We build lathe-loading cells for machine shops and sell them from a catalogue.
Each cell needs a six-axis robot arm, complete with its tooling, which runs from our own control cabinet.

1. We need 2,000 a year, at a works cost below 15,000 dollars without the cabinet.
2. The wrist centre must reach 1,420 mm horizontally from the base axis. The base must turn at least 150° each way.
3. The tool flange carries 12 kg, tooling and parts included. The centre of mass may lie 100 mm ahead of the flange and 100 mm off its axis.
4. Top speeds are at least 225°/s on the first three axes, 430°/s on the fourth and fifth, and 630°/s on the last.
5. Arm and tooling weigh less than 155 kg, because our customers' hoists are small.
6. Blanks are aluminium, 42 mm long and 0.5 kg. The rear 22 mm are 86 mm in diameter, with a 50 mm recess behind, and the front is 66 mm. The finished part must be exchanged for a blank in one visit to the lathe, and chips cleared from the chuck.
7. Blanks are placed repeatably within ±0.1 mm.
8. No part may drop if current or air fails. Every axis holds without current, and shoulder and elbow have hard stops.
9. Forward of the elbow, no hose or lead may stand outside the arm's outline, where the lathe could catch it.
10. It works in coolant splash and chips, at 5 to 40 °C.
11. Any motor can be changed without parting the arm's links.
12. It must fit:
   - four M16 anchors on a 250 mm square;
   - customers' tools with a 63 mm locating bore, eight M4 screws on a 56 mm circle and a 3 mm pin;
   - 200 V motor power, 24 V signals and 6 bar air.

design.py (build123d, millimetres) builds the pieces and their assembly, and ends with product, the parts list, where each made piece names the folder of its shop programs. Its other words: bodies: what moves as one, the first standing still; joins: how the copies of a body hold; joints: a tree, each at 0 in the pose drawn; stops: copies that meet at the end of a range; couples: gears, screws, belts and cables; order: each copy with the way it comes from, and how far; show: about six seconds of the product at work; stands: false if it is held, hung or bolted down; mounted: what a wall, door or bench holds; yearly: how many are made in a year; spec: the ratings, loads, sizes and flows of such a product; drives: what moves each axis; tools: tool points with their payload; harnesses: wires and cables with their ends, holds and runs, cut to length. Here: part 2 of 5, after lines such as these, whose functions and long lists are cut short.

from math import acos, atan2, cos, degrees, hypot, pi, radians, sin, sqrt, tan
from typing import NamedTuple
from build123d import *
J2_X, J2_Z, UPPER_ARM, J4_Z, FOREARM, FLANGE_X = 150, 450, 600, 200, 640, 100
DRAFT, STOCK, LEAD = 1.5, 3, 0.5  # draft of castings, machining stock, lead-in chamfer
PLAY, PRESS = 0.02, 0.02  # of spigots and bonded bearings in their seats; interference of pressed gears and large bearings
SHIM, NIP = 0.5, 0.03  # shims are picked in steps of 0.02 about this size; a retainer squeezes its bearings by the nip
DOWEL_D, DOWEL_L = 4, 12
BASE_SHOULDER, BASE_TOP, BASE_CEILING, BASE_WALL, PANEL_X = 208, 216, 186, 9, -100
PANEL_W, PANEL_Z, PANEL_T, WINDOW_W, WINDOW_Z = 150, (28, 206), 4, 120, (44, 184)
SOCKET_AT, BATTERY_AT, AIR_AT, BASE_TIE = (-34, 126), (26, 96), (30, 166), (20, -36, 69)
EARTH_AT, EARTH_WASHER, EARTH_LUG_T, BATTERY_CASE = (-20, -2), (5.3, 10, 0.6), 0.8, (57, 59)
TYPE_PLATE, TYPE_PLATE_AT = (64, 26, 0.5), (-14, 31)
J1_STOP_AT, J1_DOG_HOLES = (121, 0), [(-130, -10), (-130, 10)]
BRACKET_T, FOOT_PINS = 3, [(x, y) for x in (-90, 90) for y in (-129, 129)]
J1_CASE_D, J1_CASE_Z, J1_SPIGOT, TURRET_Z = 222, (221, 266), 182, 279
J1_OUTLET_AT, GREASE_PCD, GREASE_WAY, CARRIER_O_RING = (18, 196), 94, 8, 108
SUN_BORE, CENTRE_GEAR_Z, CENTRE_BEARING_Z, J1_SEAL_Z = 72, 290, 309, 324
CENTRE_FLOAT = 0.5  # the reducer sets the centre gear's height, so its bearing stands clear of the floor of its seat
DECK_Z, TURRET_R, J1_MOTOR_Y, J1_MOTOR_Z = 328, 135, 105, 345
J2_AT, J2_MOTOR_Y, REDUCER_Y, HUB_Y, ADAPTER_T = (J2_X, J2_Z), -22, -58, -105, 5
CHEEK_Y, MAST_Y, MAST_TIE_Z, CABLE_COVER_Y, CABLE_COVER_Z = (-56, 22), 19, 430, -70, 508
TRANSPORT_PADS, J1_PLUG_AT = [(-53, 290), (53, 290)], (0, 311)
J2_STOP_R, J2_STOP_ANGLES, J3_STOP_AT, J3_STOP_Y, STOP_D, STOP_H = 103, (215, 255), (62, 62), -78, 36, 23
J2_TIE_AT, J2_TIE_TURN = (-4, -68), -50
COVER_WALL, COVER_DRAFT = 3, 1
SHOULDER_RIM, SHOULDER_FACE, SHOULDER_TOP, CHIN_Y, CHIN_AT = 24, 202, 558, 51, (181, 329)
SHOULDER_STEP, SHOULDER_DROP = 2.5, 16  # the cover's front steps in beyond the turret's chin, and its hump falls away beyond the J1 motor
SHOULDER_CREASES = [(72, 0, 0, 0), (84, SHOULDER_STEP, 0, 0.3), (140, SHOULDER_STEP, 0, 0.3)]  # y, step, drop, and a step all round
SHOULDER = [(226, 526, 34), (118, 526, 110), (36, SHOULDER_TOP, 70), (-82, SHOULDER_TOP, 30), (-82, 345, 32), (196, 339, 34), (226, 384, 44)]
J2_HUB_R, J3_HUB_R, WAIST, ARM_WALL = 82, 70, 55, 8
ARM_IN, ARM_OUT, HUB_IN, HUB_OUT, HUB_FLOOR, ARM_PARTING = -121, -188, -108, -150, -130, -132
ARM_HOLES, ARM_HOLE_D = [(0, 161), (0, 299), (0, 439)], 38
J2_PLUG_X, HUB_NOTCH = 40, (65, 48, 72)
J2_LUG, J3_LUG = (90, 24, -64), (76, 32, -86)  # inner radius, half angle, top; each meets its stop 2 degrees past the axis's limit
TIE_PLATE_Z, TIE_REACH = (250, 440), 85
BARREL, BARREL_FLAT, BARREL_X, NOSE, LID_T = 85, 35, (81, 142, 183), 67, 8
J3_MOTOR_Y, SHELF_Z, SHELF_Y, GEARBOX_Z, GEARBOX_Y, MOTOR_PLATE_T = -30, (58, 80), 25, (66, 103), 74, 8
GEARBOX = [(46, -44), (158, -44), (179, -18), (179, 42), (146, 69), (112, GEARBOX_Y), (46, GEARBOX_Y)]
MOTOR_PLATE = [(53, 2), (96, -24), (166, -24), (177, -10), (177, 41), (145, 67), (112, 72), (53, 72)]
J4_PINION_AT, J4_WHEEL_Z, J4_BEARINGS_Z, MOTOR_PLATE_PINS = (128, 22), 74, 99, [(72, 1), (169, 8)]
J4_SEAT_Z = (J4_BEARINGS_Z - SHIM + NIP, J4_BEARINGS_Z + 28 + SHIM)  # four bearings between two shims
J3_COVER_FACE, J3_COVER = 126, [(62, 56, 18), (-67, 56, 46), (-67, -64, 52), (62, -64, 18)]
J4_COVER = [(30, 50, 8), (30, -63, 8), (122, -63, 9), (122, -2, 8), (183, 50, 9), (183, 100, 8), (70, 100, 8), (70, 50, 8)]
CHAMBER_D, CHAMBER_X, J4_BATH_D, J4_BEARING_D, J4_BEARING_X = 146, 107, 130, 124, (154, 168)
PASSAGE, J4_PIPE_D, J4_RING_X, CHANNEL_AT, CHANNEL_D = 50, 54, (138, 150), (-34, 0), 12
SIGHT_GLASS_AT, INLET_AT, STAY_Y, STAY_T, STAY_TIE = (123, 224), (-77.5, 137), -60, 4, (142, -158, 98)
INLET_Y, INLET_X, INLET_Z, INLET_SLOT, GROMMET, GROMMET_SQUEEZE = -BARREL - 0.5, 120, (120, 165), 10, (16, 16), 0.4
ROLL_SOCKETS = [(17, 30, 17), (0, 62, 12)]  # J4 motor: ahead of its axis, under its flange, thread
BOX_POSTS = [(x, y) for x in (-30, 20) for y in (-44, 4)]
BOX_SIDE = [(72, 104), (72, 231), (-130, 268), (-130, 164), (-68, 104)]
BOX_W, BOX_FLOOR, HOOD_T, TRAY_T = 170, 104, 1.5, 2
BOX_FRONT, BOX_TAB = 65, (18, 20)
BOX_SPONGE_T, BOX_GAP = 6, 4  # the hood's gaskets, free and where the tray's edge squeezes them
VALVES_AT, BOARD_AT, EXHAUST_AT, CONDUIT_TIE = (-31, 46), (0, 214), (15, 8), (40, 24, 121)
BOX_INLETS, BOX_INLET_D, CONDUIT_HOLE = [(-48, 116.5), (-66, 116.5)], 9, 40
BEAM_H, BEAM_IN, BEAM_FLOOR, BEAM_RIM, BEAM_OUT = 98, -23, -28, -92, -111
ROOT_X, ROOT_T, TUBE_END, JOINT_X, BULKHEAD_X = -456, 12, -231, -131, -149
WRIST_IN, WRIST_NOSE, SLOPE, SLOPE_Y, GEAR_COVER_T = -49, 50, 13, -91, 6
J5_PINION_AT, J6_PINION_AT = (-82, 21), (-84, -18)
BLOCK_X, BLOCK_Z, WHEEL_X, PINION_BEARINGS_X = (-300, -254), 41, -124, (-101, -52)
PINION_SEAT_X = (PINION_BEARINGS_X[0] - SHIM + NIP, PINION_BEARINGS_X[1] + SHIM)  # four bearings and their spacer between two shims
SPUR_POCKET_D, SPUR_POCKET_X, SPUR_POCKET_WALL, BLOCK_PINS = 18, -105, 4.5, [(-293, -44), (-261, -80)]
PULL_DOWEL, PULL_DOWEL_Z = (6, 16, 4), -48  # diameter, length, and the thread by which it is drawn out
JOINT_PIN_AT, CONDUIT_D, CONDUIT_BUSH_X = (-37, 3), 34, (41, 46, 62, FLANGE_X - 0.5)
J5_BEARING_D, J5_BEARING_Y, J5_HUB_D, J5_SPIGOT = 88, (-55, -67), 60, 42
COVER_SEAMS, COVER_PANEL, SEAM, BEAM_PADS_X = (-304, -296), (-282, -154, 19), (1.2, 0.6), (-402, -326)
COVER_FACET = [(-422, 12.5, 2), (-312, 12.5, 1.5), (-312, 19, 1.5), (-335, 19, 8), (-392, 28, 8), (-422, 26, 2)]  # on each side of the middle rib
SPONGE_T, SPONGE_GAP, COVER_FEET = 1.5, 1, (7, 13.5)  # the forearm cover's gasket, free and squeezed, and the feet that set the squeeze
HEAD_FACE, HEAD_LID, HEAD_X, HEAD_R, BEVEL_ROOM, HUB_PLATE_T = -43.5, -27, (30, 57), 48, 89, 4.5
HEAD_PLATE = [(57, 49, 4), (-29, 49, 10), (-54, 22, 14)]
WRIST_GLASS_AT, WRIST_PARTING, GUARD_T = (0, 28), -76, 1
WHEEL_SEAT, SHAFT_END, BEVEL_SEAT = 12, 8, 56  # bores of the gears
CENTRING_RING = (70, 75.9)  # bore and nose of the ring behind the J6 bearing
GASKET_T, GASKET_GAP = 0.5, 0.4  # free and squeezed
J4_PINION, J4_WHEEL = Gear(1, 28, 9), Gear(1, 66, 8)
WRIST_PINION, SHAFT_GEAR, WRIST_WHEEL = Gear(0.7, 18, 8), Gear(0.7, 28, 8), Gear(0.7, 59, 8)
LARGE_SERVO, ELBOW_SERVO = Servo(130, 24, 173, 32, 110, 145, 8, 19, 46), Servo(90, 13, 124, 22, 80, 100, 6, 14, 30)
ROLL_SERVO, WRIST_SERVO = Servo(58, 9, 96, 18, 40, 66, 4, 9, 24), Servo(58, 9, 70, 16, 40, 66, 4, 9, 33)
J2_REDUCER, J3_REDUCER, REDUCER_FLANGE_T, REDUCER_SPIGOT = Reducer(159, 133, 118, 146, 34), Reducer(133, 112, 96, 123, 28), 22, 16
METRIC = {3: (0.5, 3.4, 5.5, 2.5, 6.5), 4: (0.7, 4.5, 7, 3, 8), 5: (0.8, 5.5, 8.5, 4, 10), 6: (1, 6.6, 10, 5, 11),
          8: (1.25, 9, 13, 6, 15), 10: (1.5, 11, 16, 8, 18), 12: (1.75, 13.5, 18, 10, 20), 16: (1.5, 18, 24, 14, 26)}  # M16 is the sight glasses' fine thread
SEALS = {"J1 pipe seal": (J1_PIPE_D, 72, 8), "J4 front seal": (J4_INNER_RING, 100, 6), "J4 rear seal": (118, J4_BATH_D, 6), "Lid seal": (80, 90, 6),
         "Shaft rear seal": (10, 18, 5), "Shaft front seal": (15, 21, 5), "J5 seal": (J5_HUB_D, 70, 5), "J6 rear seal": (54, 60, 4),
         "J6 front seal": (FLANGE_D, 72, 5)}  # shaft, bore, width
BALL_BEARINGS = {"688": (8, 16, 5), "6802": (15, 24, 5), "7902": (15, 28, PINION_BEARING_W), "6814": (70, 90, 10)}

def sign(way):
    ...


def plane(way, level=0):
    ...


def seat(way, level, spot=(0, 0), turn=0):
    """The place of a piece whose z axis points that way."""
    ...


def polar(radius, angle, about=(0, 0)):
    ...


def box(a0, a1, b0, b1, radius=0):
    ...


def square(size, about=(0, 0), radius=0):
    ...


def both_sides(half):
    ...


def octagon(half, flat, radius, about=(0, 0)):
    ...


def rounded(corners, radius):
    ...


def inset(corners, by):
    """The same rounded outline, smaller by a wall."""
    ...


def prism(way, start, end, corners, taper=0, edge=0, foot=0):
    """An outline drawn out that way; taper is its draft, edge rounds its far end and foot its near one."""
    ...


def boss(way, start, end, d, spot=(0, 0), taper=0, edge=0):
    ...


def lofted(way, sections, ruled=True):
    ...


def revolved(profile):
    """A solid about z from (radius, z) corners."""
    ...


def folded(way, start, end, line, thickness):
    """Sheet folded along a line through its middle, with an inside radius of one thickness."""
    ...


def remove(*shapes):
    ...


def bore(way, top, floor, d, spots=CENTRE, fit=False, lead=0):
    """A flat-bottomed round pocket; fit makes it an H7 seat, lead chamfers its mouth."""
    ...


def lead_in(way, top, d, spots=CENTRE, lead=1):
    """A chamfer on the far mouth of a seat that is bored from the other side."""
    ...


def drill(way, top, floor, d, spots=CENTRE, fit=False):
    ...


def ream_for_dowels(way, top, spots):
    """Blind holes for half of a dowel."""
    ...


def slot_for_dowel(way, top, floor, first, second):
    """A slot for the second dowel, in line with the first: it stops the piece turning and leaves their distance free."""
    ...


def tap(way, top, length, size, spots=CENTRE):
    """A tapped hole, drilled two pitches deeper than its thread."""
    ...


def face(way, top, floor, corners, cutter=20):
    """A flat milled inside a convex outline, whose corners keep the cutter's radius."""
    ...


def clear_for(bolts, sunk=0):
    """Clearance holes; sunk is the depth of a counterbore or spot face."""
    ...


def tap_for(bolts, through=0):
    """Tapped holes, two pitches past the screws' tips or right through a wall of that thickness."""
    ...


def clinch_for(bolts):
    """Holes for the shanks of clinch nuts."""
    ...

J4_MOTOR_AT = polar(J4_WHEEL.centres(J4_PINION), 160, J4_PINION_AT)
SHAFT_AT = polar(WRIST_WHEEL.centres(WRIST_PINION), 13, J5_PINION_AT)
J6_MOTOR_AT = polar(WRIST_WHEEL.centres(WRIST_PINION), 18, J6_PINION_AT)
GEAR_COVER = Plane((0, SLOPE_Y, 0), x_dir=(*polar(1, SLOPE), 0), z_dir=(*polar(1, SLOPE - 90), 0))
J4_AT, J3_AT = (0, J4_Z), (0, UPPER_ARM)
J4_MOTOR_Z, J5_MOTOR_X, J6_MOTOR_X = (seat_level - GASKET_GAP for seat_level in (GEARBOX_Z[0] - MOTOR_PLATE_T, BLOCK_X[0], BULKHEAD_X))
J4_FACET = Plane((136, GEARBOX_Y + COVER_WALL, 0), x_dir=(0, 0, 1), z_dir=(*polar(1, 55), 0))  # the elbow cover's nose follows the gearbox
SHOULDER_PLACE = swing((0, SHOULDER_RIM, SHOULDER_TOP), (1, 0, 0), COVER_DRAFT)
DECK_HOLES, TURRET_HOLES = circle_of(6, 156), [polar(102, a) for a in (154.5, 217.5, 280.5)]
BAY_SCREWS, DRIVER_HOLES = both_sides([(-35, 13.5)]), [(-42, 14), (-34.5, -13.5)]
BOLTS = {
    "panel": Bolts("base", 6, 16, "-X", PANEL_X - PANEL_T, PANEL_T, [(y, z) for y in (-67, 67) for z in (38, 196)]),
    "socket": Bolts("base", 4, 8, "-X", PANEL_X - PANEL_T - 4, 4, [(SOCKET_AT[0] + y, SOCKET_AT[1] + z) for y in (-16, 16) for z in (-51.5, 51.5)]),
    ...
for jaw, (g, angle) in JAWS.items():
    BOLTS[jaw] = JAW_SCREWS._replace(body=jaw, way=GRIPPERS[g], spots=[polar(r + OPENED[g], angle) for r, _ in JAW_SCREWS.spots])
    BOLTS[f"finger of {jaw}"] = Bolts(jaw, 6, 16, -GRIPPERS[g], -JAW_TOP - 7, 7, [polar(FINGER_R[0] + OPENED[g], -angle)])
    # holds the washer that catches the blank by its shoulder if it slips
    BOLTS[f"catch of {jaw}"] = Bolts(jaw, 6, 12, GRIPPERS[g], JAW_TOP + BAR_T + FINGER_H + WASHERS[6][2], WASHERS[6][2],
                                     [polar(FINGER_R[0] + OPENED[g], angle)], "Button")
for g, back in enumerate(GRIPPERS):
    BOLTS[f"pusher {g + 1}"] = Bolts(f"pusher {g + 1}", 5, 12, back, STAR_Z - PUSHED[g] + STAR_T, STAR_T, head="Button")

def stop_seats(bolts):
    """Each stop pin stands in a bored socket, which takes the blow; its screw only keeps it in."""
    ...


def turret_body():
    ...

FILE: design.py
def turret_rooms():
    gear_room = revolved([(0, 270), (J1_SPIGOT / 2 - STOCK, 270), (J1_SPIGOT / 2 - STOCK, 305, 4), (30, 305), (30, 345), (0, 345)])
    motor_room = prism("-Y", CHEEK_Y[1] + 1, J2_MOTOR_Y + STOCK, square(140, J2_AT, 18))
    pinion_room = [boss("-Z", J1_MOTOR_Z + 10, floor + STOCK, d - 2 * STOCK, (0, J1_MOTOR_Y))
                   for floor, d in ((J1_MOTOR_Z - 7, LARGE_SERVO.pilot), (CENTRE_GEAR_Z - 4, 50))]
    hollow = prism("-Y", CHEEK_Y[1] + 1, -6, [(84, 318, 8), (150, 318, 10), (188, 372, 6), (84, 372, 8)], edge=5)
    notch = prism("-Y", CHEEK_Y[1] + 1, 1, box(J2_X - 15, J2_X + 15, 360, 392, 5), DRAFT, edge=2)  # for the J2 brake's plug
    return [gear_room, *pinion_room, hollow, notch, motor_room + boss("+Y", -70, 0, LARGE_SERVO.pilot - 2 * STOCK, J2_AT)]


def make_turret():
    j1_motor, seat_floor = [(0, J1_MOTOR_Y)], CENTRE_BEARING_Z + BALL_BEARINGS["6814"][2] + CENTRE_FLOAT
    with BuildPart() as turret:
        add(turret_body())
        remove(*turret_rooms())
        # underside: reducer spigot, centre gear and its bearing
        face("-Z", TURRET_Z - STOCK, TURRET_Z, square(2 * TURRET_R + 40), 63)
        bore("-Z", TURRET_Z, CENTRE_BEARING_Z - 0.5, J1_SPIGOT, fit=True, lead=1)
        bore("-Z", CENTRE_BEARING_Z - 0.5, seat_floor, BALL_BEARINGS["6814"][1] + PLAY, fit=True, lead=LEAD)
        bore("-Z", seat_floor, CENTRE_BEARING_Z + 12, 82)
        drill("-Z", TURRET_Z, BOLTS["turret"].level, METRIC[8][1], BOLTS["turret"].spots)
        drill("-Z", TURRET_Z, DECK_Z, 8, TURRET_HOLES)  # it is lowered on three guide pins, screwed into the reducer for the job
        tap("-Z", TURRET_Z, 20, 10, J1_DOG_HOLES)  # for the dog of the optional J1 stop
        # deck: pipe seal, J1 motor, brackets
        bore("+Z", DECK_Z + 7, J1_SEAL_Z, 72, fit=True, lead=LEAD)
        face("+Z", J1_MOTOR_Z + STOCK, J1_MOTOR_Z, square(138, j1_motor[0]))
        bore("+Z", J1_MOTOR_Z, J1_MOTOR_Z - 7, LARGE_SERVO.pilot, j1_motor, fit=True, lead=LEAD)
        bore("+Z", J1_MOTOR_Z - 7, CENTRE_GEAR_Z - 4, 50, j1_motor)
        tap_for(BOLTS["J1 motor"])
        bore("+Z", DECK_Z + 3, BOLTS["turret"].level, METRIC[8][4], BOLTS["turret"].spots)
        face("+Z", DECK_Z + 2, DECK_Z, box(-100, -48, -22, 22), 10)
        bore("+Z", DECK_Z + 2, DECK_Z, 36, [J2_TIE_AT])
        bore("+Z", DECK_Z, BOLTS["J1 inlet"].level, 16, BOLTS["J1 inlet"].spots)
        drill("+Z", BOLTS["J1 inlet"].level, CENTRE_BEARING_Z - 1, 6.75, BOLTS["J1 inlet"].spots)
        bore("+Z", BOLTS["J2 inlet"].level + 2, BOLTS["J2 inlet"].level, 16, BOLTS["J2 inlet"].spots)
        drill("+Z", BOLTS["J2 inlet"].level, J2_Z + 42, 6.75, BOLTS["J2 inlet"].spots)  # into the room between motor and reducer
        for name in ("turret bracket", "J2 tie", "J1 inlet", "J2 inlet"):
            tap_for(BOLTS[name])
        # right side: J2 reducer and stops
        bore("-Y", REDUCER_Y - STOCK, REDUCER_Y, J2_REDUCER.flange + 3, [J2_AT])
        stop_seats(BOLTS["J2 stops"])
        bore("-Y", REDUCER_Y, REDUCER_Y + REDUCER_SPIGOT + 2, J2_REDUCER.spigot, [J2_AT], fit=True, lead=1)
        bore("-Y", REDUCER_Y + REDUCER_SPIGOT + 2, J2_MOTOR_Y + STOCK + 1, LARGE_SERVO.pilot, [J2_AT], fit=True)
        tap_for(BOLTS["J2 case"])
        # left side: J2 motor and the J1 grease port
        face("+Y", J2_MOTOR_Y + STOCK, J2_MOTOR_Y, square(133, J2_AT))
        lead_in("+Y", J2_MOTOR_Y, LARGE_SERVO.pilot, [J2_AT])
        tap_for(BOLTS["J2 motor"])
        bore("+Y", 158, BOLTS["J1 plug"].level, 20, [J1_PLUG_AT])
        drill("+Y", 156, 124, 6.75, [J1_PLUG_AT])
        tap_for(BOLTS["J1 plug"])
        bore("+Y", CHIN_Y + 2, CHIN_Y, 20, [CHIN_AT])
        tap_for(BOLTS["shoulder cover lug"])
        for way in ("+Y", "-Y"):
            for spot in TRANSPORT_PADS:
                bore(way, sign(way) * 134, sign(way) * 131, 20, [spot])
            tap(way, sign(way) * 131, 14, 10, TRANSPORT_PADS)
    return turret.part


def arm_plan():
    """The upper arm from the side: two hubs and a waist."""
    low, high, waist = J2_HUB_R, J3_HUB_R, WAIST
    side = [(low, 0), (low, 80), (waist, 200), (waist, 478), (high, 562), (high, UPPER_ARM)]
    with BuildSketch(plane("-Y", ARM_PARTING)) as plan:
        with BuildLine():
            FilletPolyline(*side, radius=150)
            mirror(about=Plane.YZ)
            ThreePointArc((low, 0), (0, -low), (-low, 0))
            ThreePointArc((high, UPPER_ARM), (0, UPPER_ARM + high), (-high, UPPER_ARM))
        make_face()
    return plan.sketch.face()


def arm_body():
    bow = [(HUB_IN, -100), (HUB_IN, 118, 100), (ARM_IN, 200, 100), (ARM_IN, 482, 60), (HUB_IN, 520, 60), (HUB_IN, 700),
           (HUB_OUT, 700), (HUB_OUT, 596, 80), (ARM_OUT, 486, 80), (ARM_OUT, 204, 80), (HUB_OUT, 50, 80), (HUB_OUT, -100)]
    with BuildPart() as body:
        for way in ("+Y", "-Y"):
            with BuildPart() as half:
                extrude(arm_plan(), 70, dir=plane(way).z_dir)
                draft(half.faces().sort_by(Axis.Y)[1:-1], plane(way, ARM_PARTING), DRAFT)
        add(prism("+X", -100, 100, bow), mode=Mode.INTERSECT)
        for side, radius in ((-1, 15), (1, 7)):
            skin = [f for f in body.faces() if f.normal_at().Y * side > 0.8]
            edges = [e for f in skin for e in f.edges()]
            fillet([e for e in edges if sum(e.is_same(other) for other in edges) == 1], radius)
        # dished hubs, with the bosses of the grease plugs
        for centre, radius, toward in ((0, J2_HUB_R - 18, 1), (UPPER_ARM, J3_HUB_R - 18, -1)):
            dish = [(-radius, centre - toward * radius, radius - 1), (radius, centre - toward * radius, radius - 1),
                    (radius, centre + toward * 20, 40), (radius - 18, centre + toward * (radius + 8), 24),
                    (18 - radius, centre + toward * (radius + 8), 24), (-radius, centre + toward * 20, 40)]
            remove(prism("+Y", ARM_OUT + 10, HUB_FLOOR, dish, 2, edge=4))
        for side in (1, -1):  # clamping notches
            remove(prism("+Y", HUB_OUT - 12, HUB_OUT + 10, box(side * HUB_NOTCH[0], side * (J2_HUB_R + 15), *HUB_NOTCH[1:], 8), 3, edge=2))
        for spot in BOLTS["hub plugs"].spots:
            add(boss("-Y", HUB_FLOOR + 2, HUB_FLOOR - 6, 26, spot, 10))
        # reducer faces and the lugs that meet the stops
        for spot, d, middle, (inner, half, top) in (((0, 0), J2_REDUCER.carrier + 22, 90, J2_LUG), (J3_AT, J3_REDUCER.carrier + 22, 270, J3_LUG)):
            add(boss("+Y", HUB_IN - 2, HUB_Y + STOCK, d, spot, 10))
            arc = [middle + half * k / 3 for k in (-3, -1, 1, 3)]
            lug = [(*polar(inner + 28, a, spot), 150 if a in arc[1:3] else 7) for a in arc] + [(*polar(inner, a, spot), 60 if a in arc[1:3] else 7)
                                                                                               for a in arc[::-1]]
            add(prism("+Y", ARM_IN - 3, top, [(a, b, min(r, 80)) for a, b, r in lug], 3, edge=3))
        for spot in ARM_HOLES[:1]:
            remove(boss("-Y", HUB_IN, ARM_IN + 2, ARM_HOLE_D + 9, spot, 12))
    return body.part


def arm_room():
    inner, outer, half = ARM_IN - ARM_WALL, ARM_OUT + ARM_WALL + 1, WAIST - ARM_WALL - 1
    rows = [(96, 64, -152, -119), (200, half, outer + 1, inner), (478, half, outer, inner), (522, half + 4, -166, -121)]
    with BuildPart() as room:
        add(lofted("+Z", [(z, box(-x, x, y0, y1, 10)) for z, x, y0, y1 in rows]))
        for spot in ARM_HOLES:
            add(boss("+Y", -140, -104, ARM_HOLE_D - 4, spot))
    return room.part


def make_upper_arm():
    with BuildPart() as arm:
        add(arm_body())
        remove(arm_room())
        for spot, reducer in (((0, 0), J2_REDUCER), (J3_AT, J3_REDUCER)):
            bore("+Y", HUB_Y + STOCK, HUB_Y, reducer.carrier + 8, [spot], fit=True, lead=LEAD)
        face("+Y", HUB_Y, HUB_Y - 3, box(-J2_PLUG_X - 6, J2_PLUG_X + 6, -6, 6), 10)  # leads the grease to the two plugs
        bore("+Y", ARM_IN + 2, ARM_IN - 12, ARM_HOLE_D, ARM_HOLES)
        clear_for(BOLTS["J2 hub"]._replace(grip=24), sunk=7)
        clear_for(BOLTS["J3 hub"]._replace(grip=24), sunk=7)
        tap_for(BOLTS["tie plates"], through=ARM_WALL + 3)
        tap("-Y", ARM_OUT, ARM_WALL + 5, 6, [(x, z) for x in (-15, 15) for z in (310, 380)])  # for the user's equipment
        plugs = BOLTS["hub plugs"]
        drill("+Y", HUB_Y, plugs.level - 3, 6.75, plugs.spots)
        bore("-Y", plugs.level - 2, plugs.level, 18, plugs.spots)
        tap_for(plugs)
    return arm.part


def elbow_body():
    rear, shoulder, front = BARREL_X
    with BuildPart() as body:
        add(lofted("+X", [(rear - STOCK, octagon(BARREL + 1, BARREL_FLAT + 0.4, 12, J4_AT)), (shoulder, octagon(BARREL - 0.7, BARREL_FLAT - 0.3, 12, J4_AT)),
                          (front, octagon(NOSE, NOSE * BARREL_FLAT / BARREL, 12, J4_AT))]))
        fillet(body.faces().sort_by(Axis.X)[-1].edges(), 3)
        # the waisted neck and the gearbox under it
        add(lofted("+Z", [(z, box(x0, x1, y0, y1, 28)) for z, x0, x1, y0, y1 in
                          ((101, 74, 170, -38, 60), (110, 85, 163, -35, 52), (124, 87, 162, -38, 52), (152, 84, 168, -52, 62))], ruled=False))
        add(prism("+Z", GEARBOX_Z[0] - STOCK, GEARBOX_Z[1], rounded(GEARBOX, 16), edge=8))
        # the plate that carries J3, and the shelf over its motor
        add(boss("+Y", REDUCER_Y - STOCK, J3_MOTOR_Y + STOCK, J3_REDUCER.flange + 3))
        add(prism("+Y", REDUCER_Y + 1, J3_MOTOR_Y - 1, [(0, -56, 0), (52, -56, 10), (122, 12, 12), (122, 100, 8), (54, 100, 10), (44, 74, 0), (0, 74, 0)]))
        add(prism("+Y", REDUCER_Y + 2, SHELF_Y - 3, box(-48, 50, SHELF_Z[0], SHELF_Z[1] - 4, 4), edge=2))
        add(boss("+Y", REDUCER_Y + 6, J3_MOTOR_Y + STOCK, 18, BOLTS["elbow cover lug"].spots[0]))
        add(boss("-Y", -40, J3_STOP_Y - STOCK, STOP_D, J3_STOP_AT))
        add(prism("-Y", -50, STAY_Y - 2, box(95, 113, 42, 90, 8)))
        for spot in BOX_POSTS:
            add(boss("+Z", SHELF_Z[0] + 2, SHELF_Z[1] + 2, 20, spot))
        # pads for equipment, the sight glass and the cable inlet
        for x in (-38, 12):
            add(prism("+Y", 10, SHELF_Y, box(x - 9, x + 9, SHELF_Z[0] + 1, SHELF_Z[1] - 3, 3)))
        add(prism("+Y", 55, GEARBOX_Y + 2, box(52, 92, 70, 90, 6)))
        add(prism("+Z", J4_Z + 76, J4_Z + BARREL + 4, box(rear + 1, 138, -30, 30, 5), edge=2))
        add(prism("+Y", -BARREL - 3, BARREL + 3, box(rear + 1, 101, J4_Z - 33, J4_Z + 33, 6), edge=1.5, foot=1.5))
        add(boss("+Y", 70, BARREL + 4, 36, SIGHT_GLASS_AT, edge=2))
        add(prism("-Y", -40, INLET_Y - 2, box(rear - STOCK, INLET_X, *INLET_Z, 3), edge=1.5))
    return body.part


def elbow_rooms():
    chamber, bath = CHAMBER_D / 2 - STOCK, J4_BEARING_D / 2 - STOCK
    barrel = revolved([(0, 70), (chamber, 70), (chamber, CHAMBER_X - STOCK, 3), (bath, CHAMBER_X - STOCK), (bath, J4_BEARING_X[1] - STOCK, 3),
                       (48, J4_BEARING_X[1] - STOCK), (48, 190), (0, 190)])
    low, wheel = GEARBOX_Z[0] - STOCK - 1, J4_WHEEL.tip / 2 - 1
    gear_room = revolved([(0, low), (wheel, low), (wheel, J4_WHEEL_Z + 7), (23, J4_WHEEL_Z + 7), (23, J4_BEARINGS_Z - STOCK),
                          (9.5, J4_BEARINGS_Z - STOCK), (9.5, 155), (0, 155)])
    oil_way = boss("+Z", 74, 150, 20, (127, -8))
    return [seat("+X", 0, J4_AT) * barrel, seat("+Z", 0, J4_PINION_AT) * gear_room + oil_way, boss("+Y", -70, -20, ELBOW_SERVO.pilot - 2 * STOCK)]


def make_elbow_housing():
    rear, _, front = BARREL_X
    pinion, low = [J4_PINION_AT], GEARBOX_Z[0]
    with BuildPart() as housing:
        add(elbow_body())
        remove(*elbow_rooms())
        # from the rear: cable chamber, oil bath, main bearing, front seal
        face("-X", rear - STOCK, rear, box(-92, 92, J4_Z - 90, J4_Z + 92))
        bore("-X", rear, CHAMBER_X, CHAMBER_D, [J4_AT], lead=LEAD)
        bore("-X", CHAMBER_X, J4_BEARING_X[0], J4_BATH_D, [J4_AT], fit=True, lead=1)
        bore("-X", J4_BEARING_X[0], J4_BEARING_X[1], J4_BEARING_D, [J4_AT], fit=True, lead=1)
        bore("-X", J4_BEARING_X[1], front + 1, 100, [J4_AT], fit=True)
        for end, width in ((-16, INLET_SLOT), (INLET_Y + GROMMET[0], GROMMET[1])):  # inlet of the flat cable, and its grommet's seat
            face("-X", rear, CHAMBER_X, box(-BARREL - 10, end, INLET_AT[1] - width / 2, INLET_AT[1] + width / 2), 8)
        tap_for(BOLTS["J4 bearing"])
        tap_for(BOLTS["lid"])
        # from below: spur gears and the hypoid pinion
        face("-Z", low - STOCK, low + GASKET_GAP, [(51.5, -2), (92, -27), (190, -27), (190, 84), (51.5, 84)])
        bore("-Z", low, J4_WHEEL_Z + 10, J4_WHEEL.tip + 4, pinion)
        bore("-Z", low, J4_WHEEL_Z + 15, J4_PINION.tip + 4, [J4_MOTOR_AT])
        bore("-Z", J4_WHEEL_Z + 10, J4_SEAT_Z[0], 52, pinion)
        bore("-Z", *J4_SEAT_Z, 28, pinion, fit=True, lead=LEAD)
        bore("-Z", J4_SEAT_Z[1], 150, 23, pinion)
        ream_for_dowels("-Z", low + GASKET_GAP, MOTOR_PLATE_PINS)
        for name in ("motor plate", "J4 motor", "J4 retainer"):
            tap_for(BOLTS[name])
        inlet = BOLTS["J3 inlet"]
        bore("-Z", inlet.level - 3, inlet.level, 12, inlet.spots)
        drill("-Z", inlet.level, 2 - ELBOW_SERVO.pilot / 2, 5, inlet.spots)
        tap_for(inlet)
        # from the right: J3 reducer, stop, stay and inlet plate
        bore("-Y", REDUCER_Y - STOCK, REDUCER_Y, J3_REDUCER.flange + 6)
        stop_seats(BOLTS["J3 stop"])
        bore("-Y", REDUCER_Y, REDUCER_Y + REDUCER_SPIGOT + 1, J3_REDUCER.spigot, fit=True, lead=1)
        bore("-Y", REDUCER_Y + REDUCER_SPIGOT + 1, J3_MOTOR_Y + STOCK + 1, ELBOW_SERVO.pilot, fit=True)
        face("-Y", STAY_Y - 2, STAY_Y, box(90, 118, 36, 96))
        face("-Y", INLET_Y - 2, INLET_Y, box(rear - 10, INLET_X + 8, INLET_Z[0] - 8, INLET_Z[1] + 1), 16)
        for name in ("J3 case", "elbow stay", "inlet plate"):
            tap_for(BOLTS[name])
        # from the left: J3 motor, cover, sight glass
        bore("+Y", J3_MOTOR_Y + STOCK, J3_MOTOR_Y, 22, BOLTS["elbow cover lug"].spots)
        face("+Y", J3_MOTOR_Y + STOCK, J3_MOTOR_Y, box(-72, 72, -72, SHELF_Z[0] - 1))
        face("+Y", GEARBOX_Y + 2, GEARBOX_Y, box(44, 100, 66, 96))
        lead_in("+Y", J3_MOTOR_Y, ELBOW_SERVO.pilot)
        tap_for(BOLTS["J3 motor"], through=11)
        tap_for(BOLTS["elbow cover tab"])
        tap_for(BOLTS["elbow cover lug"])
        bore("+Y", BARREL + 4, BARREL, 26, [SIGHT_GLASS_AT])
        drill("+Y", BARREL, 52, 14.5, [SIGHT_GLASS_AT])
        tap("+Y", BARREL, 13, 16, [SIGHT_GLASS_AT])
        # for the valve box and the user's equipment
        tap("+Y", SHELF_Y, 9, 6, [(-38, 68), (12, 68)])
        tap("+Y", GEARBOX_Y, 9, 6, [(61, 80)])
        for way in ("+Y", "-Y"):
            tap(way, sign(way) * (BARREL + 3), 9, 6, [(91, J4_Z - 25), (91, J4_Z + 25)])
        bore("+Z", SHELF_Z[1] + 2, SHELF_Z[1], 22, BOX_POSTS)
        tap_for(BOLTS["tray"])
        tap("+Z", J4_Z + BARREL + 4, 9, 6, [(x, y) for x in (92, 128) for y in (-22, 22)])
        filler = BOLTS["J4 filler"]
        bore("+Z", J4_Z + BARREL + 4, filler.level, 16, filler.spots)
        drill("+Z", filler.level, J4_Z + J4_BATH_D / 2 - 2, 6.75, filler.spots)
        tap_for(filler)
        # from the front: the way in for the seal
        lead_in("+X", front, SEALS["J4 front seal"][1], [J4_AT])
    return housing.part


def tube_section(side, flat, wall=0):
    """The conduit's tube across the forearm: open toward the beam, which closes it."""
    top = BEAM_H / 2 - 2 - wall
    return both_sides([(side - wall, flat - wall / 2, 9), (21 - wall / 2, top - 1.5, 9), (BEAM_IN if wall else -45, top, 2)])


def conduit_tube(start, end, wall=0):
    return lofted("+X", [(start, tube_section(53, 17, wall)), (-426, tube_section(53, 17, wall)), (end, tube_section(44, 28, wall))])


def beam_back(start, end, rim=BEAM_RIM):
    """The beam's outer side, with its two long chamfers."""
    return lofted("-Y", [(rim, box(start, end, -BEAM_H / 2, BEAM_H / 2, 2)), (BEAM_OUT, box(start + 0.6, end - 0.6, -30, 30, 2))])

def rear_case_body():
    rear, front = ROOT_X - 4, JOINT_X + 5
    with BuildPart() as body:
        add(conduit_tube(rear - 2, TUBE_END + 3))
        (width, depth), x = SEAM, COVER_SEAMS[1]
        remove(prism("+X", x - width / 2, x + width / 2, box(BEAM_IN + 2, 60, -60, 60)) - conduit_tube(rear - 2, TUBE_END + 3, depth))
        add(prism("+Y", BEAM_RIM - 2, 60, box(rear - 1, TUBE_END + 3, -70, 70), DRAFT), mode=Mode.INTERSECT)
        add(prism("+Y", BEAM_RIM - 2, BEAM_IN, box(rear - 1, front, -BEAM_H / 2 - 0.5, BEAM_H / 2 + 0.5, 4), DRAFT, edge=1.5))
        add(beam_back(BULKHEAD_X, front, BEAM_RIM - 2))  # the joint flange is cast as thick as the bulkhead that it feeds, and milled back with the rim
        add(prism("+Y", 46, 56, box(-419, -393, -11, 11, 6), 8, edge=1.5))  # pad for a cable clamp
        for x in BEAM_PADS_X:
            add(prism("+Y", BEAM_RIM - 2, BEAM_RIM + 16, box(x - 8, x + 8, -BEAM_H / 2 - 2.5, 6 - BEAM_H / 2, 3), DRAFT, edge=1.5))
    return body.part


def rear_case_rooms():
    pocket = prism("+Y", BEAM_RIM - 3, BEAM_FLOOR, box(ROOT_X + ROOT_T, BULKHEAD_X - 1, -43.3, 43.3, 6), DRAFT, edge=2)
    bosses = [boss("+Y", start, 40, d, spot) for spot in BOLTS["tube"].spots for start, d in ((BEAM_IN - 1, 7), (BOLTS["tube"].level - 2, 12))]
    tube = conduit_tube(ROOT_X + ROOT_T, TUBE_END + 6, 5) - bosses
    pad = prism("+Y", BEAM_RIM - 4, BEAM_IN, box(*BLOCK_X, -50, 1 - BLOCK_Z, 2), -DRAFT)
    return [pocket - pad, tube + boss("+X", ROOT_X - 10, ROOT_X + 20, 40)]


def make_forearm_rear_case():
    with BuildPart() as case:
        add(rear_case_body())
        remove(*rear_case_rooms())
        # outer side: the cover's rim, the seats of the J6 motor and the gear block
        face("-Y", BEAM_OUT - 1, BEAM_RIM + SPONGE_GAP, box(ROOT_X - 20, JOINT_X - 8, -64, 64))
        face("-Y", BEAM_RIM, BEAM_FLOOR - 0.5, box(BULKHEAD_X - 20, BULKHEAD_X, -46, 30), 16)
        face("-Y", BEAM_RIM, BEAM_FLOOR - 0.5, box(ROOT_X + ROOT_T, ROOT_X + ROOT_T + 20, -28, 28), 12)
        face("-Y", BEAM_RIM, BEAM_FLOOR - 0.5, box(BLOCK_X[0] - 8, BLOCK_X[1] + 8, -BLOCK_Z, 20 - BLOCK_Z), 12)
        tap_for(BOLTS["forearm cover"])
        tap_for(BOLTS["forearm cover side"])
        # root
        face("-X", ROOT_X - 6, ROOT_X, box(-122, 80, -76, 76), 63)
        bore("-X", ROOT_X, ROOT_X + ROOT_T + 1, J4_PIPE_D, fit=True, lead=LEAD)
        drill("-X", ROOT_X, ROOT_X + ROOT_T, METRIC[5][1], BOLTS["forearm root"].spots)
        drill("-X", ROOT_X, ROOT_X + ROOT_T + 1, CHANNEL_D, [CHANNEL_AT])
        # joint face
        face("+X", JOINT_X + 5, JOINT_X, box(-140, 6, -76, 76), 63)
        bore("+X", JOINT_X, BULKHEAD_X - 4, WRIST_SERVO.pilot, [J6_MOTOR_AT], fit=True)
        bore("+X", JOINT_X, BULKHEAD_X + 8, BALL_BEARINGS["6802"][1] - PRESS / 2, [SHAFT_AT], fit=True, lead=LEAD)
        bore("+X", BULKHEAD_X + 8, BULKHEAD_X + 3, SEALS["Shaft front seal"][1], [SHAFT_AT], fit=True, lead=0.3)
        drill("+X", BULKHEAD_X + 3, BULKHEAD_X - 4, 18, [SHAFT_AT])
        drill("+X", JOINT_X, BULKHEAD_X + 12, METRIC[4][1], BOLTS["J6 motor"].spots)
        tap("+X", BULKHEAD_X + 12, 13.4, 4, BOLTS["J6 motor"].spots)
        for d, spot in ((12, J5_PINION_AT), (10, J6_PINION_AT)):  # room for the heads of the pinions' end screws
            bore("+X", JOINT_X, JOINT_X - 2.5, d, [spot])
        drill("+X", JOINT_X, BULKHEAD_X - 1, 5, DRIVER_HOLES)
        tap_for(BOLTS["forearm joint"])
        drill("+X", JOINT_X, JOINT_X - 8, METRIC[5][1], BOLTS["forearm joint outer"].spots)
        ream_for_dowels("+X", JOINT_X, [JOINT_PIN_AT])
        clear_for(BOLTS["gear block"], sunk=2)
        drill("-Z", -BEAM_H / 2 - 1, 2 - BLOCK_Z, PULL_DOWEL[0], BLOCK_PINS, fit=True)
        tap_for(BOLTS["guard"])
        bore("+Y", 34, BOLTS["tube"].level, METRIC[3][4], BOLTS["tube"].spots)
        tap_for(BOLTS["tube"])
        tap("+Y", 56, 11, 5, [(-410, 0)])
    return case.part


def front_case_body():
    plan, parting = both_sides([(WRIST_NOSE + 0.5, BEAM_H / 2 + 0.5, 30), (JOINT_X - 4, BEAM_H / 2 + 0.5, 4)]), WRIST_PARTING
    with BuildPart() as body:
        add(prism("+Y", parting, WRIST_IN + 1.5, plan, DRAFT))
        add(prism("-Y", parting, BEAM_OUT, plan, DRAFT))
        remove(prism(GEAR_COVER, 2, 40, box(-110, 70, -60, 60)))
        for side in (1, -1):
            remove(prism("+X", JOINT_X - 10, 20, [(BEAM_RIM + 5, side * 54), (BEAM_OUT - 5, side * 25), (BEAM_OUT - 5, side * 54)]))
            scoop = [(x, [(WRIST_IN + 4, side * (BEAM_H / 2 - deep - 4)), (WRIST_IN - 0.6 * deep - 2.4, side * 53), (WRIST_IN + 4, side * 53)])
                     for x, deep in ((JOINT_X + 6, 24), (-72, 24), (-30, -2))]
            remove(lofted("+X", scoop))
        add(prism("+Y", parting, BEAM_IN, box(JOINT_X - 4, JOINT_X + 13.5, -BEAM_H / 2 - 0.5, BEAM_H / 2 + 0.5, 4), DRAFT, edge=1.5))
        for spot in (SHAFT_AT, J6_MOTOR_AT):  # the walls of the spur pinions' pockets, which belong to the oil bath
            add(boss("+X", JOINT_X, SPUR_POCKET_X + SPUR_POCKET_WALL, SPUR_POCKET_D + 2 * SPUR_POCKET_WALL, spot, edge=4))
        remove(boss("+Y", BEAM_OUT - 1, parting, J5_BEARING_D - 4, taper=3, edge=4))
        for spot in (J5_PINION_AT, J6_PINION_AT):
            remove(boss("+X", JOINT_X - 5, PINION_BEARINGS_X[0] - STOCK, 33, spot), boss("+X", JOINT_X, PINION_BEARINGS_X[1] - STOCK, 22, spot))
    return body.part


def make_forearm_front_case():
    pinions = [J5_PINION_AT, J6_PINION_AT]
    with BuildPart() as case:
        add(front_case_body())
        # joint face: spur wheels and hypoid pinions
        face("-X", JOINT_X - 4, JOINT_X, box(-140, 6, -76, 76), 63)
        bore("-X", JOINT_X, PINION_SEAT_X[0], WRIST_WHEEL.tip + 2, pinions)
        bore("-X", JOINT_X, SPUR_POCKET_X, SPUR_POCKET_D, [SHAFT_AT, J6_MOTOR_AT])
        bore("-X", *PINION_SEAT_X, 28, pinions, fit=True, lead=LEAD)
        bore("-X", PINION_SEAT_X[1], -28, 21, pinions)
        drill("-X", JOINT_X, JOINT_X + 13, METRIC[5][1], BOLTS["forearm joint"].spots)
        ream_for_dowels("-X", JOINT_X, [JOINT_PIN_AT])
        tap_for(BOLTS["forearm joint outer"])
        tap_for(BOLTS["wrist retainer"])
        # inner side: the face that the head sweeps, and the screws' seat
        face("+Y", WRIST_IN + 2, WRIST_IN, box(SPUR_POCKET_X + SPUR_POCKET_WALL + 2, 66, -64, 64))
        face("+Y", BEAM_IN, BEAM_IN - 14, box(BOLTS["forearm joint"].level, JOINT_X + 36, -64, 64))
        # outer side: J5 bearing and seal
        bore("-Y", BEAM_OUT + 6, J5_BEARING_Y[1] - 1, J5_BEARING_D + 2)
        bore("-Y", J5_BEARING_Y[1] - 1, J5_BEARING_Y[0], J5_BEARING_D, fit=True, lead=LEAD)
        bore("-Y", J5_BEARING_Y[0], WRIST_IN + 1, SEALS["J5 seal"][1], fit=True, lead=LEAD)
        tap("+Y", WRIST_IN, WRIST_IN - J5_BEARING_Y[0] + 1.4, 4, BOLTS["J5 bearing"].spots)
        face(GEAR_COVER, 2.5, -GASKET_GAP, box(-104, 66, -62, 62))
        tap_for(BOLTS["gear cover"])
    return case.part


def head_body():
    low, (rear, front) = HEAD_FACE - 2, HEAD_X
    plate = both_sides([(front + 4, 49.5, 4), *[(x, z + 0.5, r) for x, z, r in HEAD_PLATE[1:]]])
    with BuildPart() as body:
        add(prism("+X", rear - 2, front + 5, both_sides([(HEAD_R, HEAD_R - 1, HEAD_R - 1.5), (low, 49.5)])))
        add(prism("+Y", low, 60, box(rear - 2, front + 4, -70, 70), DRAFT), mode=Mode.INTERSECT)
        add(prism("+Y", low, HEAD_LID, plate, DRAFT + 0.5, edge=2) - boss("-Y", HEAD_LID + 1, HEAD_LID - 0.8, 30, (rear + 2, 0), 55))  # dished under the wear ring
        for z in (-33, 33):  # ribs from the ring to the lid
            add(lofted("+Y", [(HEAD_LID - 1, box(-30, rear + 4, z - 5, z + 5, 2)), (-20, box(10, rear + 4, z - 4.5, z + 4.5, 2)),
                              (-10, box(20, rear + 4, z - 4, z + 4, 2))]))
    return body.part


def make_wrist_head():
    rear, front = HEAD_X
    with BuildPart() as head:
        add(head_body())
        face("-Y", HEAD_FACE - 2, HEAD_FACE, box(-86, 92, -78, 78), 63)
        bore("-Y", HEAD_FACE, -31.5, BEVEL_ROOM, fit=True, lead=LEAD)
        face("+X", front + 4, front, square(156), 63)
        bore("+X", front, front - 4, 82, fit=True, lead=0.3)
        bore("+X", front - 4, rear + 5.5, 80)
        bore("+X", rear + 5.5, rear - 2.5, 60, fit=True, lead=LEAD)
        tap_for(BOLTS["J6 housing"])
        screws = BOLTS["head"]
        drill("-Y", HEAD_FACE, screws.level, METRIC[4][1], screws.spots)
        bore("+Y", HEAD_LID + 1, screws.level, METRIC[4][4], screws.spots)
    return head.part


# ================================================================ moulded covers
def shoulder_skin(wall=0):
    """Over the J1 and J2 motors. Its origin lies on the rim, at the top."""
    def section(y, step, drop, shrink):
        corners = [(x - step * (x > J2_X), z - drop * (z == SHOULDER_TOP) - SHOULDER_TOP, r) for x, z, r in SHOULDER]
        return y - SHOULDER_RIM, inset(corners, wall + shrink + (y - SHOULDER_RIM) * tan(radians(COVER_DRAFT)))

    rows = [(SHOULDER_RIM - bool(wall), 0, 0, 0), *SHOULDER_CREASES, (SHOULDER_FACE - wall, SHOULDER_STEP, SHOULDER_DROP, 1)]
    with BuildPart() as skin:
        add(lofted("+Y", [section(*row) for row in rows]))
        fillet(skin.faces().sort_by(Axis.Y)[-1].edges(), 20 - wall)
        if not wall:  # the lug on the turret's chin
            x, z = CHIN_AT
            add(SHOULDER_PLACE.inverse() * prism("+Y", SHOULDER_RIM, CHIN_Y + COVER_WALL, box(x - 10, x + 14, z - 10, z + 26, 7), 3))
            split(bisect_by=plane("+Y"))
    return skin.part


def shoulder_openings():
    """Open to the rim: for the turret, its chin, the J1 motor's plugs and the screws."""
    slots = [prism("+Z", -8, 1, [(x - 3.2, -2), (x + 3.2, -2), (x + 2.75, y - SHOULDER_RIM + 3, 2.5), (x - 2.75, y - SHOULDER_RIM + 3, 2.5)])
             for x, y in BOLTS["shoulder cover"].spots]
    return [prism("+Y", -2, 153, box(-73, 170, -250, -200, 6), 1), SHOULDER_PLACE.inverse() * prism("+Y", 20, CHIN_Y, box(150, 240, 310, 378, 6), 3),
            prism("+Y", -2, 102, box(-110, -62, -230, 10, 6), 1), SHOULDER_PLACE.inverse() * boss("-Y", CHIN_Y + 4, CHIN_Y - 1, 6.2, CHIN_AT, 1), *slots]


def make_shoulder_cover():
    with BuildPart() as cover:
        add(shoulder_skin())
        remove(shoulder_skin(COVER_WALL))
        remove(*shoulder_openings())
    return cover.part


def elbow_skin(wall=0):
    """Over the J3 and J4 motors."""
    rim = J3_MOTOR_Y - bool(wall)
    with BuildPart() as skin:
        add(prism("+Y", rim, J3_COVER_FACE - wall, inset(J3_COVER, wall), COVER_DRAFT, edge=13 - wall))
        add(prism("+Y", rim, GEARBOX_Y + COVER_WALL - wall, inset(J4_COVER, wall), COVER_DRAFT, edge=5 - wall))
        remove(prism(J4_FACET, -wall, 40, box(-20, 120, -70, 20)))
        if not wall:
            add(prism("+Y", rim, rim + COVER_WALL, box(-81, -60, -9, 9, 6), 3))
    return skin.part


def elbow_openings():
    """The top, all but the fixing tab; the J4 plugs; the J3 cables; the screws."""
    top, inside = GEARBOX_Z[0] - MOTOR_PLATE_T - 2, GEARBOX_Y
    holes = [boss("-Y", inside + 6, inside - 1, d + 9, (J4_MOTOR_AT[0] + x, J4_MOTOR_Z - z), 2) for x, z, d in ROLL_SOCKETS]
    screws = [boss("-Y", b.level + 1, b.joint - 1, 5.7, b.spots[0], 1) for b in (BOLTS["elbow cover tab"], BOLTS["elbow cover lug"])]
    return [prism("+Y", J3_MOTOR_Y - 2, inside, [(46, 42), (120, 42), (120, top - 3), (200, top - 3), (200, 120), (46, 120)], 1),
            prism("-Y", inside + 8, inside - 6, box(91, 200, top, 120), 1),
            prism("-Y", inside + 8, inside - 6, box(63, 73, top, 120), 1), prism("-Y", inside + 8, inside - 6, box(66, 110, 89, 121), 1),
            prism("+Y", J3_MOTOR_Y - 2, 12, box(-80, -40, 22, 70), 2), *holes, *screws]


def make_elbow_cover():
    with BuildPart() as cover:
        add(elbow_skin())
        remove(elbow_skin(COVER_WALL))
        remove(*elbow_openings())
    return cover.part


COVER_SCREWS = ("forearm cover", "forearm cover middle", "forearm cover side")


def forearm_skin(wall=0):
    """Over the wrist motors, with a well for each screw."""
    rear, front, half = ROOT_X + wall, JOINT_X - 8.5 - wall, BEAM_H / 2 - wall
    with BuildPart() as skin:
        add(lofted("-Y", [(BEAM_RIM + bool(wall), box(rear, front, -half, half, 3)),
                          (BEAM_RIM - 3 + wall / 2, box(rear + 0.1, front - 0.1, 0.1 - half, half - 0.1, 3)),
                          (BEAM_OUT + wall, box(rear + 22 - wall / 2, front - 0.5, wall / 2 - 31, 31 - wall / 2, 3))]))
        for x, z in BOLTS["forearm cover"].spots:
            corner = (x + (10 if x > BLOCK_X[0] else -10), z + (10 if z > 0 else -10))
            remove(prism("+Y", BEAM_OUT - 1, BEAM_RIM - 3 + 2 * wall, square(30 + 2 * wall, corner, 5 + wall), 2))
        for x, z in BOLTS["forearm cover side"].spots:
            remove(prism("+Y", BEAM_OUT - 1, BEAM_RIM - 3 + 2 * wall, square(12 + 2 * wall, (x, z + (2 if z > 0 else -2)), 4 + wall), 2))
        for spot in BOLTS["forearm cover middle"].spots:
            remove(boss("+Y", BEAM_OUT - 1, BEAM_RIM - 3 + 2 * wall, 10 + 2 * wall, spot, 2))
        _, z = BOLTS["forearm joint outer"].spots[0]
        remove(prism("+Y", BEAM_OUT - 1, BEAM_RIM - 3 + 2 * wall, square(14 + 2 * wall, (JOINT_X - 8.5, z), 3 + wall), 2))
        (width, depth), (start, end, high) = SEAM, COVER_PANEL  # the panel over the J6 motor, and the seams over the gear block
        remove(prism("+Y", BEAM_OUT - 1, BEAM_OUT + depth + wall, box(start - wall, end + wall, -high - wall, high + wall, 3 + wall), 10))
        for side in (1, -1):
            remove(prism("+Y", BEAM_OUT - 1, BEAM_OUT + depth + wall, [(x, side * z, r) for x, z, r in inset(COVER_FACET, -wall)], 10))
        if not wall:
            crown = [(BEAM_OUT - 1, half + 1), (BEAM_RIM - 1, half + 1), (BEAM_OUT + depth, 31 - depth / 2)]
            for x in COVER_SEAMS:
                remove(prism("+X", x - width / 2, x + width / 2, both_sides(crown)))
    return skin.part


def forearm_openings():
    return [boss("+Y", BEAM_RIM - 4, BEAM_RIM + 2, METRIC[b.size][1] + 0.2, spot, 1) for b in map(BOLTS.get, COVER_SCREWS) for spot in b.spots]


def make_forearm_cover():
    with BuildPart() as cover:
        add(forearm_skin())
        remove(forearm_skin(2.5))
        for name, d in zip(COVER_SCREWS, COVER_FEET):
            add([boss("+Y", BEAM_RIM - 1, BEAM_RIM + SPONGE_GAP, d, spot, 3) for spot in BOLTS[name].spots])
        remove(*forearm_openings())
    return cover.part


# ================================================================ sheet metal
def make_valve_box_hood():
    (x0, z0), (x1, z1) = BOX_SIDE[1:3]
    roof = Plane((x0, 0, z0), x_dir=(0, 1, 0), z_dir=(x0 - x1, 0, z0 - z1))
    side, middle = BOX_W / 2 - HOOD_T / 2, -HOOD_T / 2
    with BuildPart() as hood:
        add(folded(roof, -hypot(x1 - x0, z1 - z0), 0, [(-side, -8), (-side, middle), (side, middle), (side, -8)], HOOD_T))
        eaves = [roof.from_local_coords((0, -8, along)) for along in (0, -hypot(x1 - x0, z1 - z0))]
        for way, name in (("+Y", "hood left"), ("-Y", "hood right")):
            add(prism(way, sign(way) * (BOX_W / 2 - HOOD_T), sign(way) * BOX_W / 2,
                      [(eaves[0].X, BOX_FLOOR, 3), *[(p.X, p.Z) for p in eaves], (eaves[1].X, BOX_SIDE[3][1], 3), (*BOX_SIDE[4], 3)]))
            clear_for(BOLTS[name])
    return hood.part


def tie_slots(way, level, at, turn=0, bar=14):
    """Two slots for a cable tie, with a bar between them that runs along the cable."""
    with BuildPart() as slots:
        with BuildSketch(Plane(seat(way, level, at, turn))):
            with Locations((0, bar / 2 + 2), (0, -bar / 2 - 2)):
                SlotOverall(14, 4)
        extrude(amount=BRACKET_T, both=True)
    remove(slots.part)


CEILING = Plane((BOX_SIDE[1][0], 0, BOX_SIDE[1][1]), x_dir=(0, 1, 0),
                z_dir=(BOX_SIDE[1][1] - BOX_SIDE[2][1], 0, BOX_SIDE[2][0] - BOX_SIDE[1][0])).offset(HOOD_T)  # the inside of the hood's roof


def under_roof(x, gap=0):
    (x0, _, z0), (nx, _, nz) = CEILING.offset(gap).origin, CEILING.z_dir
    return x, z0 - (x - x0) * nx / nz


TRAY_LINE = [(BOX_FRONT, BOX_FLOOR + TRAY_T / 2), (-67, BOX_FLOOR + TRAY_T / 2), (BOX_SIDE[2][0] + 2, 164), under_roof(BOX_SIDE[2][0] + 2, BOX_GAP)]
TRAY_SLOPE = Plane(((TRAY_LINE[1][0] + TRAY_LINE[2][0]) / 2, 0, (TRAY_LINE[1][1] + TRAY_LINE[2][1]) / 2), x_dir=(0, 1, 0),
                   z_dir=(TRAY_LINE[1][1] - TRAY_LINE[2][1], 0, TRAY_LINE[2][0] - TRAY_LINE[1][0]))
VENT_AT, TRAY_SCREWS = (54, 0), ("hood left", "hood right", "valves", "conduit bracket", "box ties")


def tray_tabs():
    """The plane across the tray at each pair of tabs for the hood's screws; its y looks into the box."""
    walls = [Plane((x0, 0, z0), x_dir=(0, -1, 0), z_dir=(x1 - x0, 0, z1 - z0)) for (x0, z0), (x1, z1) in zip(TRAY_LINE, TRAY_LINE[1:])]
    return [wall.offset(wall.to_local_coords(Vector(x, 0, z)).Z) for wall, (x, z) in zip(walls, BOLTS["hood left"].spots)]


def make_valve_box_tray():
    """Front wall, floor and rear wall. Its edge presses into the hood's gaskets all round, and the tabs set the squeeze."""
    half, side, (wide, high) = BOX_W / 2 - HOOD_T - BOX_GAP, BOX_W / 2 - HOOD_T - TRAY_T / 2, BOX_TAB
    with BuildPart() as tray:
        add(folded("+Y", -half, half, [under_roof(BOX_FRONT, BOX_GAP), *TRAY_LINE], TRAY_T))
        for across in tray_tabs():
            add(folded(across, -wide / 2, wide / 2, [(-side, high), (-side, 0), (side, 0), (side, high)], TRAY_T))
        remove(boss(TRAY_SLOPE, -3, 3, 25.4, VENT_AT))
        for d, spots in ((CONDUIT_HOLE, [J4_AT]), (BOX_INLET_D, BOX_INLETS)):
            drill("+X", BOX_FRONT + TRAY_T / 2, BOX_FRONT - TRAY_T / 2, d, spots)
        clear_for(BOLTS["tray"]._replace(grip=TRAY_T))
        drill("-X", TRAY_LINE[2][0] - 1, TRAY_LINE[2][0] + 1, 4.2, BOLTS["board"].spots)
        for name in TRAY_SCREWS:
            clinch_for(BOLTS[name])
    return tray.part


def make_conduit_bracket():
    low, (x, y, high) = BOX_FLOOR + 1.5 * TRAY_T, CONDUIT_TIE
    with BuildPart() as bracket:
        add(folded("+X", x - 18, x + 18, [(y + 48, low), (y + 17, low), (y + 17, high), (y - 12, high)], TRAY_T))
        tie_slots("+Z", high, (x, y), 90, bar=20)
        clear_for(BOLTS["conduit bracket"])
    return bracket.part


def make_connector_plate():
    (y, z), (yb, zb), (yo, zo), (wide, high) = SOCKET_AT, BATTERY_AT, J1_OUTLET_AT, (size / 2 + 0.5 for size in BATTERY_CASE)
    with BuildPart() as plate:
        add(prism("-X", PANEL_X, PANEL_X - PANEL_T, box(-PANEL_W / 2, PANEL_W / 2, *PANEL_Z, 6)))
        remove(prism("-X", PANEL_X, PANEL_X - PANEL_T, box(y - 17.5, y + 17.5, z - 43, z + 43, 2)))  # cut-out of a size 16B housing
        remove(prism("-X", PANEL_X, PANEL_X - PANEL_T, box(yb - wide, yb + wide, zb - high, zb + high, 3)))
        remove(prism("-X", PANEL_X, PANEL_X - PANEL_T, box(yo - 9, yo + 9, zo - 8, PANEL_Z[1] + 9, 8)))  # clears the J1 grease outlet
        clear_for(BOLTS["panel"])
        clear_for(BOLTS["base bracket"])
        tap_for(BOLTS["socket"], through=PANEL_T)
        tap_for(BOLTS["battery box"], through=PANEL_T)
        drill("-X", PANEL_X - PANEL_T, PANEL_X, 8.5, [AIR_AT])
    return plate.part


def make_base_cable_bracket():
    x, y, z = BASE_TIE
    foot = PANEL_X + BRACKET_T / 2
    with BuildPart() as bracket:
        add(folded("+Y", y - 20, y + 20, [(foot, 47), (foot, z), (x + 16, z)], BRACKET_T))
        add(prism("+Z", z - BRACKET_T / 2, z + BRACKET_T / 2, box(-32, -8, y, y + 44, 5)))  # earth lug
        tie_slots("+Z", z, (x, y))
        clinch_for(BOLTS["base bracket"])
        drill("+Z", z + BRACKET_T / 2, z - BRACKET_T / 2, 5, [EARTH_AT])
    return bracket.part


def make_turret_cable_mast():
    low, high = DECK_Z + BRACKET_T / 2, SHOULDER_TOP - COVER_WALL - BRACKET_T / 2
    with BuildPart() as mast:
        add(folded("+X", -100, 30, [(-16, low), (MAST_Y, low), (MAST_Y, high), (46, high)], BRACKET_T))
        add(prism("+Y", -30, 60, [(-94, 320), (-52, 320), (-52, 360, 10), (24, 384, 8), (24, 570), (-50, 570), (-50, 520, 10), (-94, 430, 10)]),
            mode=Mode.INTERSECT)
        tie_slots("-Y", MAST_Y, (0, MAST_TIE_Z), 90)
        drill("+Z", DECK_Z + BRACKET_T, DECK_Z, METRIC[6][1], BOLTS["turret bracket"].spots)
        clinch_for(BOLTS["shoulder cover"])
        clinch_for(BOLTS["cable cover"])
    return mast.part


def make_turret_cable_cover():
    """Shields the harness where it leaves the J1 pipe, and braces the mast."""
    low, back = DECK_Z + 1.5 * BRACKET_T, MAST_Y - BRACKET_T
    side = [(-94, 320), (-52, 320), (-52, 356, 8), (-30, 374, 8), (24, 374, 6), (24, 550), (-30, 550), (-30, 496, 3), (-68, 496, 8), (-94, 426, 10)]
    with BuildPart() as cover:
        add(folded("+X", -100, 30, [(6, low), (CABLE_COVER_Y, low), (CABLE_COVER_Y, CABLE_COVER_Z), (back, CABLE_COVER_Z), (back, 538)], BRACKET_T))
        add(prism("+Y", -80, 30, side), mode=Mode.INTERSECT)
        clear_for(BOLTS["turret bracket"]._replace(grip=BRACKET_T))
        clear_for(BOLTS["cable cover"])
    return cover.part


def make_tie_plate():
    with BuildPart() as plate:
        add(prism("+Z", 0, BRACKET_T, [(33, -24, 4), (33, 26, 4), (21, 44, 4), (21, TIE_REACH + 14, 6), (-21, TIE_REACH + 14, 6), (-21, 44, 4),
                                       (-33, 26, 4), (-33, -24, 4)]))
        tie_slots("+Z", BRACKET_T / 2, (0, TIE_REACH), 90)
        with Locations(*[(x, z - TIE_PLATE_Z[0]) for x, z in BOLTS["tie plates"].spots[:4]]):
            Hole(METRIC[5][1] / 2)
        with Locations(*[(x, y) for x in (-15, 15) for y in (36, 62)]):  # for the user's cable clamps
            Hole(METRIC[4][1] / 2)
    return plate.part


def make_elbow_cable_stay():
    x, y, z = STAY_TIE
    foot = STAY_Y - STAY_T / 2
    with BuildPart() as stay:
        add(folded("+X", 90, 170, [(foot, 40), (foot, z), (y - 14, z)], STAY_T))
        add(prism("+Y", -200, -50, [(95, 43, 5), (116, 43, 5), (x + 19, 80, 8), (x + 19, 110), (x - 19, 110), (x - 19, 89, 2), (95, 89, 5)]),
            mode=Mode.INTERSECT)
        tie_slots("+Z", z, (x, y), 90)
        clear_for(BOLTS["elbow stay"])
    return stay.part


def make_conduit_guard():
    with BuildPart() as guard:
        add(prism("+Y", BEAM_IN, BEAM_IN + GUARD_T, box(-227, -140, -48, 48, 3)))
        remove(*[boss("+Y", BEAM_IN, BEAM_IN + GUARD_T, METRIC[3][1], spot) for spot in BOLTS["guard"].spots])
    return guard.part


def make_chamber_lid():
    rear = BARREL_X[0] - LID_T
    with BuildPart() as lid:
        rim = octagon(-INLET_Y, BARREL_FLAT, 12, J4_AT)
        corner = [(INLET_Y, INLET_Z[0], 3), (rim[5][0] + rim[5][1] - INLET_Z[0], INLET_Z[0], 4), (*rim[5][:2], 6)]  # shuts the cable inlet
        add(prism("+X", rear, BARREL_X[0], [*rim[:4], *corner, *rim[6:]]))
        remove(boss("+X", rear, BARREL_X[0], 86, J4_AT))
        bore("-X", rear, BARREL_X[0] + 0.5, 90, [J4_AT], fit=True, lead=LEAD)
        clear_for(BOLTS["lid"], sunk=LID_T - BOLTS["lid"].grip)
    return lid.part


def make_inlet_plate():
    """Presses the grommet of the flat cable into its seat."""
    x, z = (BARREL_X[0] + CHAMBER_X) / 2, INLET_AT[1]
    with BuildPart() as plate:
        add(prism("-Y", INLET_Y, INLET_Y - BRACKET_T, box(BARREL_X[0] - 3, INLET_X, *INLET_Z, 4)))
        remove(prism("-Y", INLET_Y, INLET_Y - BRACKET_T, box(x - 11, x + 11, z - 5, z + 5, 3)))
        clear_for(BOLTS["inlet plate"])
    return plate.part


def make_type_plate():
    width, height, thickness = TYPE_PLATE
    with BuildPart() as plate:
        add(prism("+Z", 0, thickness, box(-width / 2, width / 2, -height / 2, height / 2, 1)))
    return plate.part


def shim(inside, outside, *holes):
    """Sets a gear's mounting distance and backlash, or a bearing's nip."""
    with BuildPart() as ring:
        add(make_ring(inside + 0.3, outside, SHIM))
        for d, spots in holes:
            drill("+Z", SHIM, 0, d, spots)
    return ring.part


def make_j4_ring_shim():
    return shim(J4_PIPE_D, 88, (METRIC[4][1], BOLTS["J4 ring gear"].spots), (CHANNEL_D, [CHANNEL_AT]))


def make_j5_ring_shim():
    return shim(J5_SPIGOT, J5_HUB_D, (METRIC[4][1], BOLTS["J5 ring gear"].spots))


def make_bevel_gear_shim():
    return shim(BEVEL_SEAT, 65)


def make_j6_bearing_shim():
    """Picked to the measured stack, so that the outer ring has its nip when the housing closes on the head."""
    return shim(*CENTRING_RING)


def make_j4_motor_plate():
    low, top = GEARBOX_Z[0] - MOTOR_PLATE_T, GEARBOX_Z[0]
    with BuildPart() as plate:
        add(prism("+Z", low, top, rounded(MOTOR_PLATE, 10)))
        remove(boss("+Z", low, top, ROLL_SERVO.pilot - 4, J4_MOTOR_AT))
        bore("-Z", low, top + 0.5, ROLL_SERVO.pilot, [J4_MOTOR_AT], fit=True, lead=LEAD)
        drill("-Z", low, top + 1, DOWEL_D, MOTOR_PLATE_PINS[:1], fit=True)  # the two dowels, in a hole and a slot, set the spur pair's centres
        slot_for_dowel("-Z", low, top + 0.5, *MOTOR_PLATE_PINS)
        drill("-Z", low, top, METRIC[4][1], BOLTS["J4 motor"].spots)
        drill("-Z", low, top, METRIC[5][1], BOLTS["motor plate"].spots)
        for name in ("J4 motor short", "J4 drain"):
            tap_for(BOLTS[name], through=MOTOR_PLATE_T + 0.5)
    return plate.part
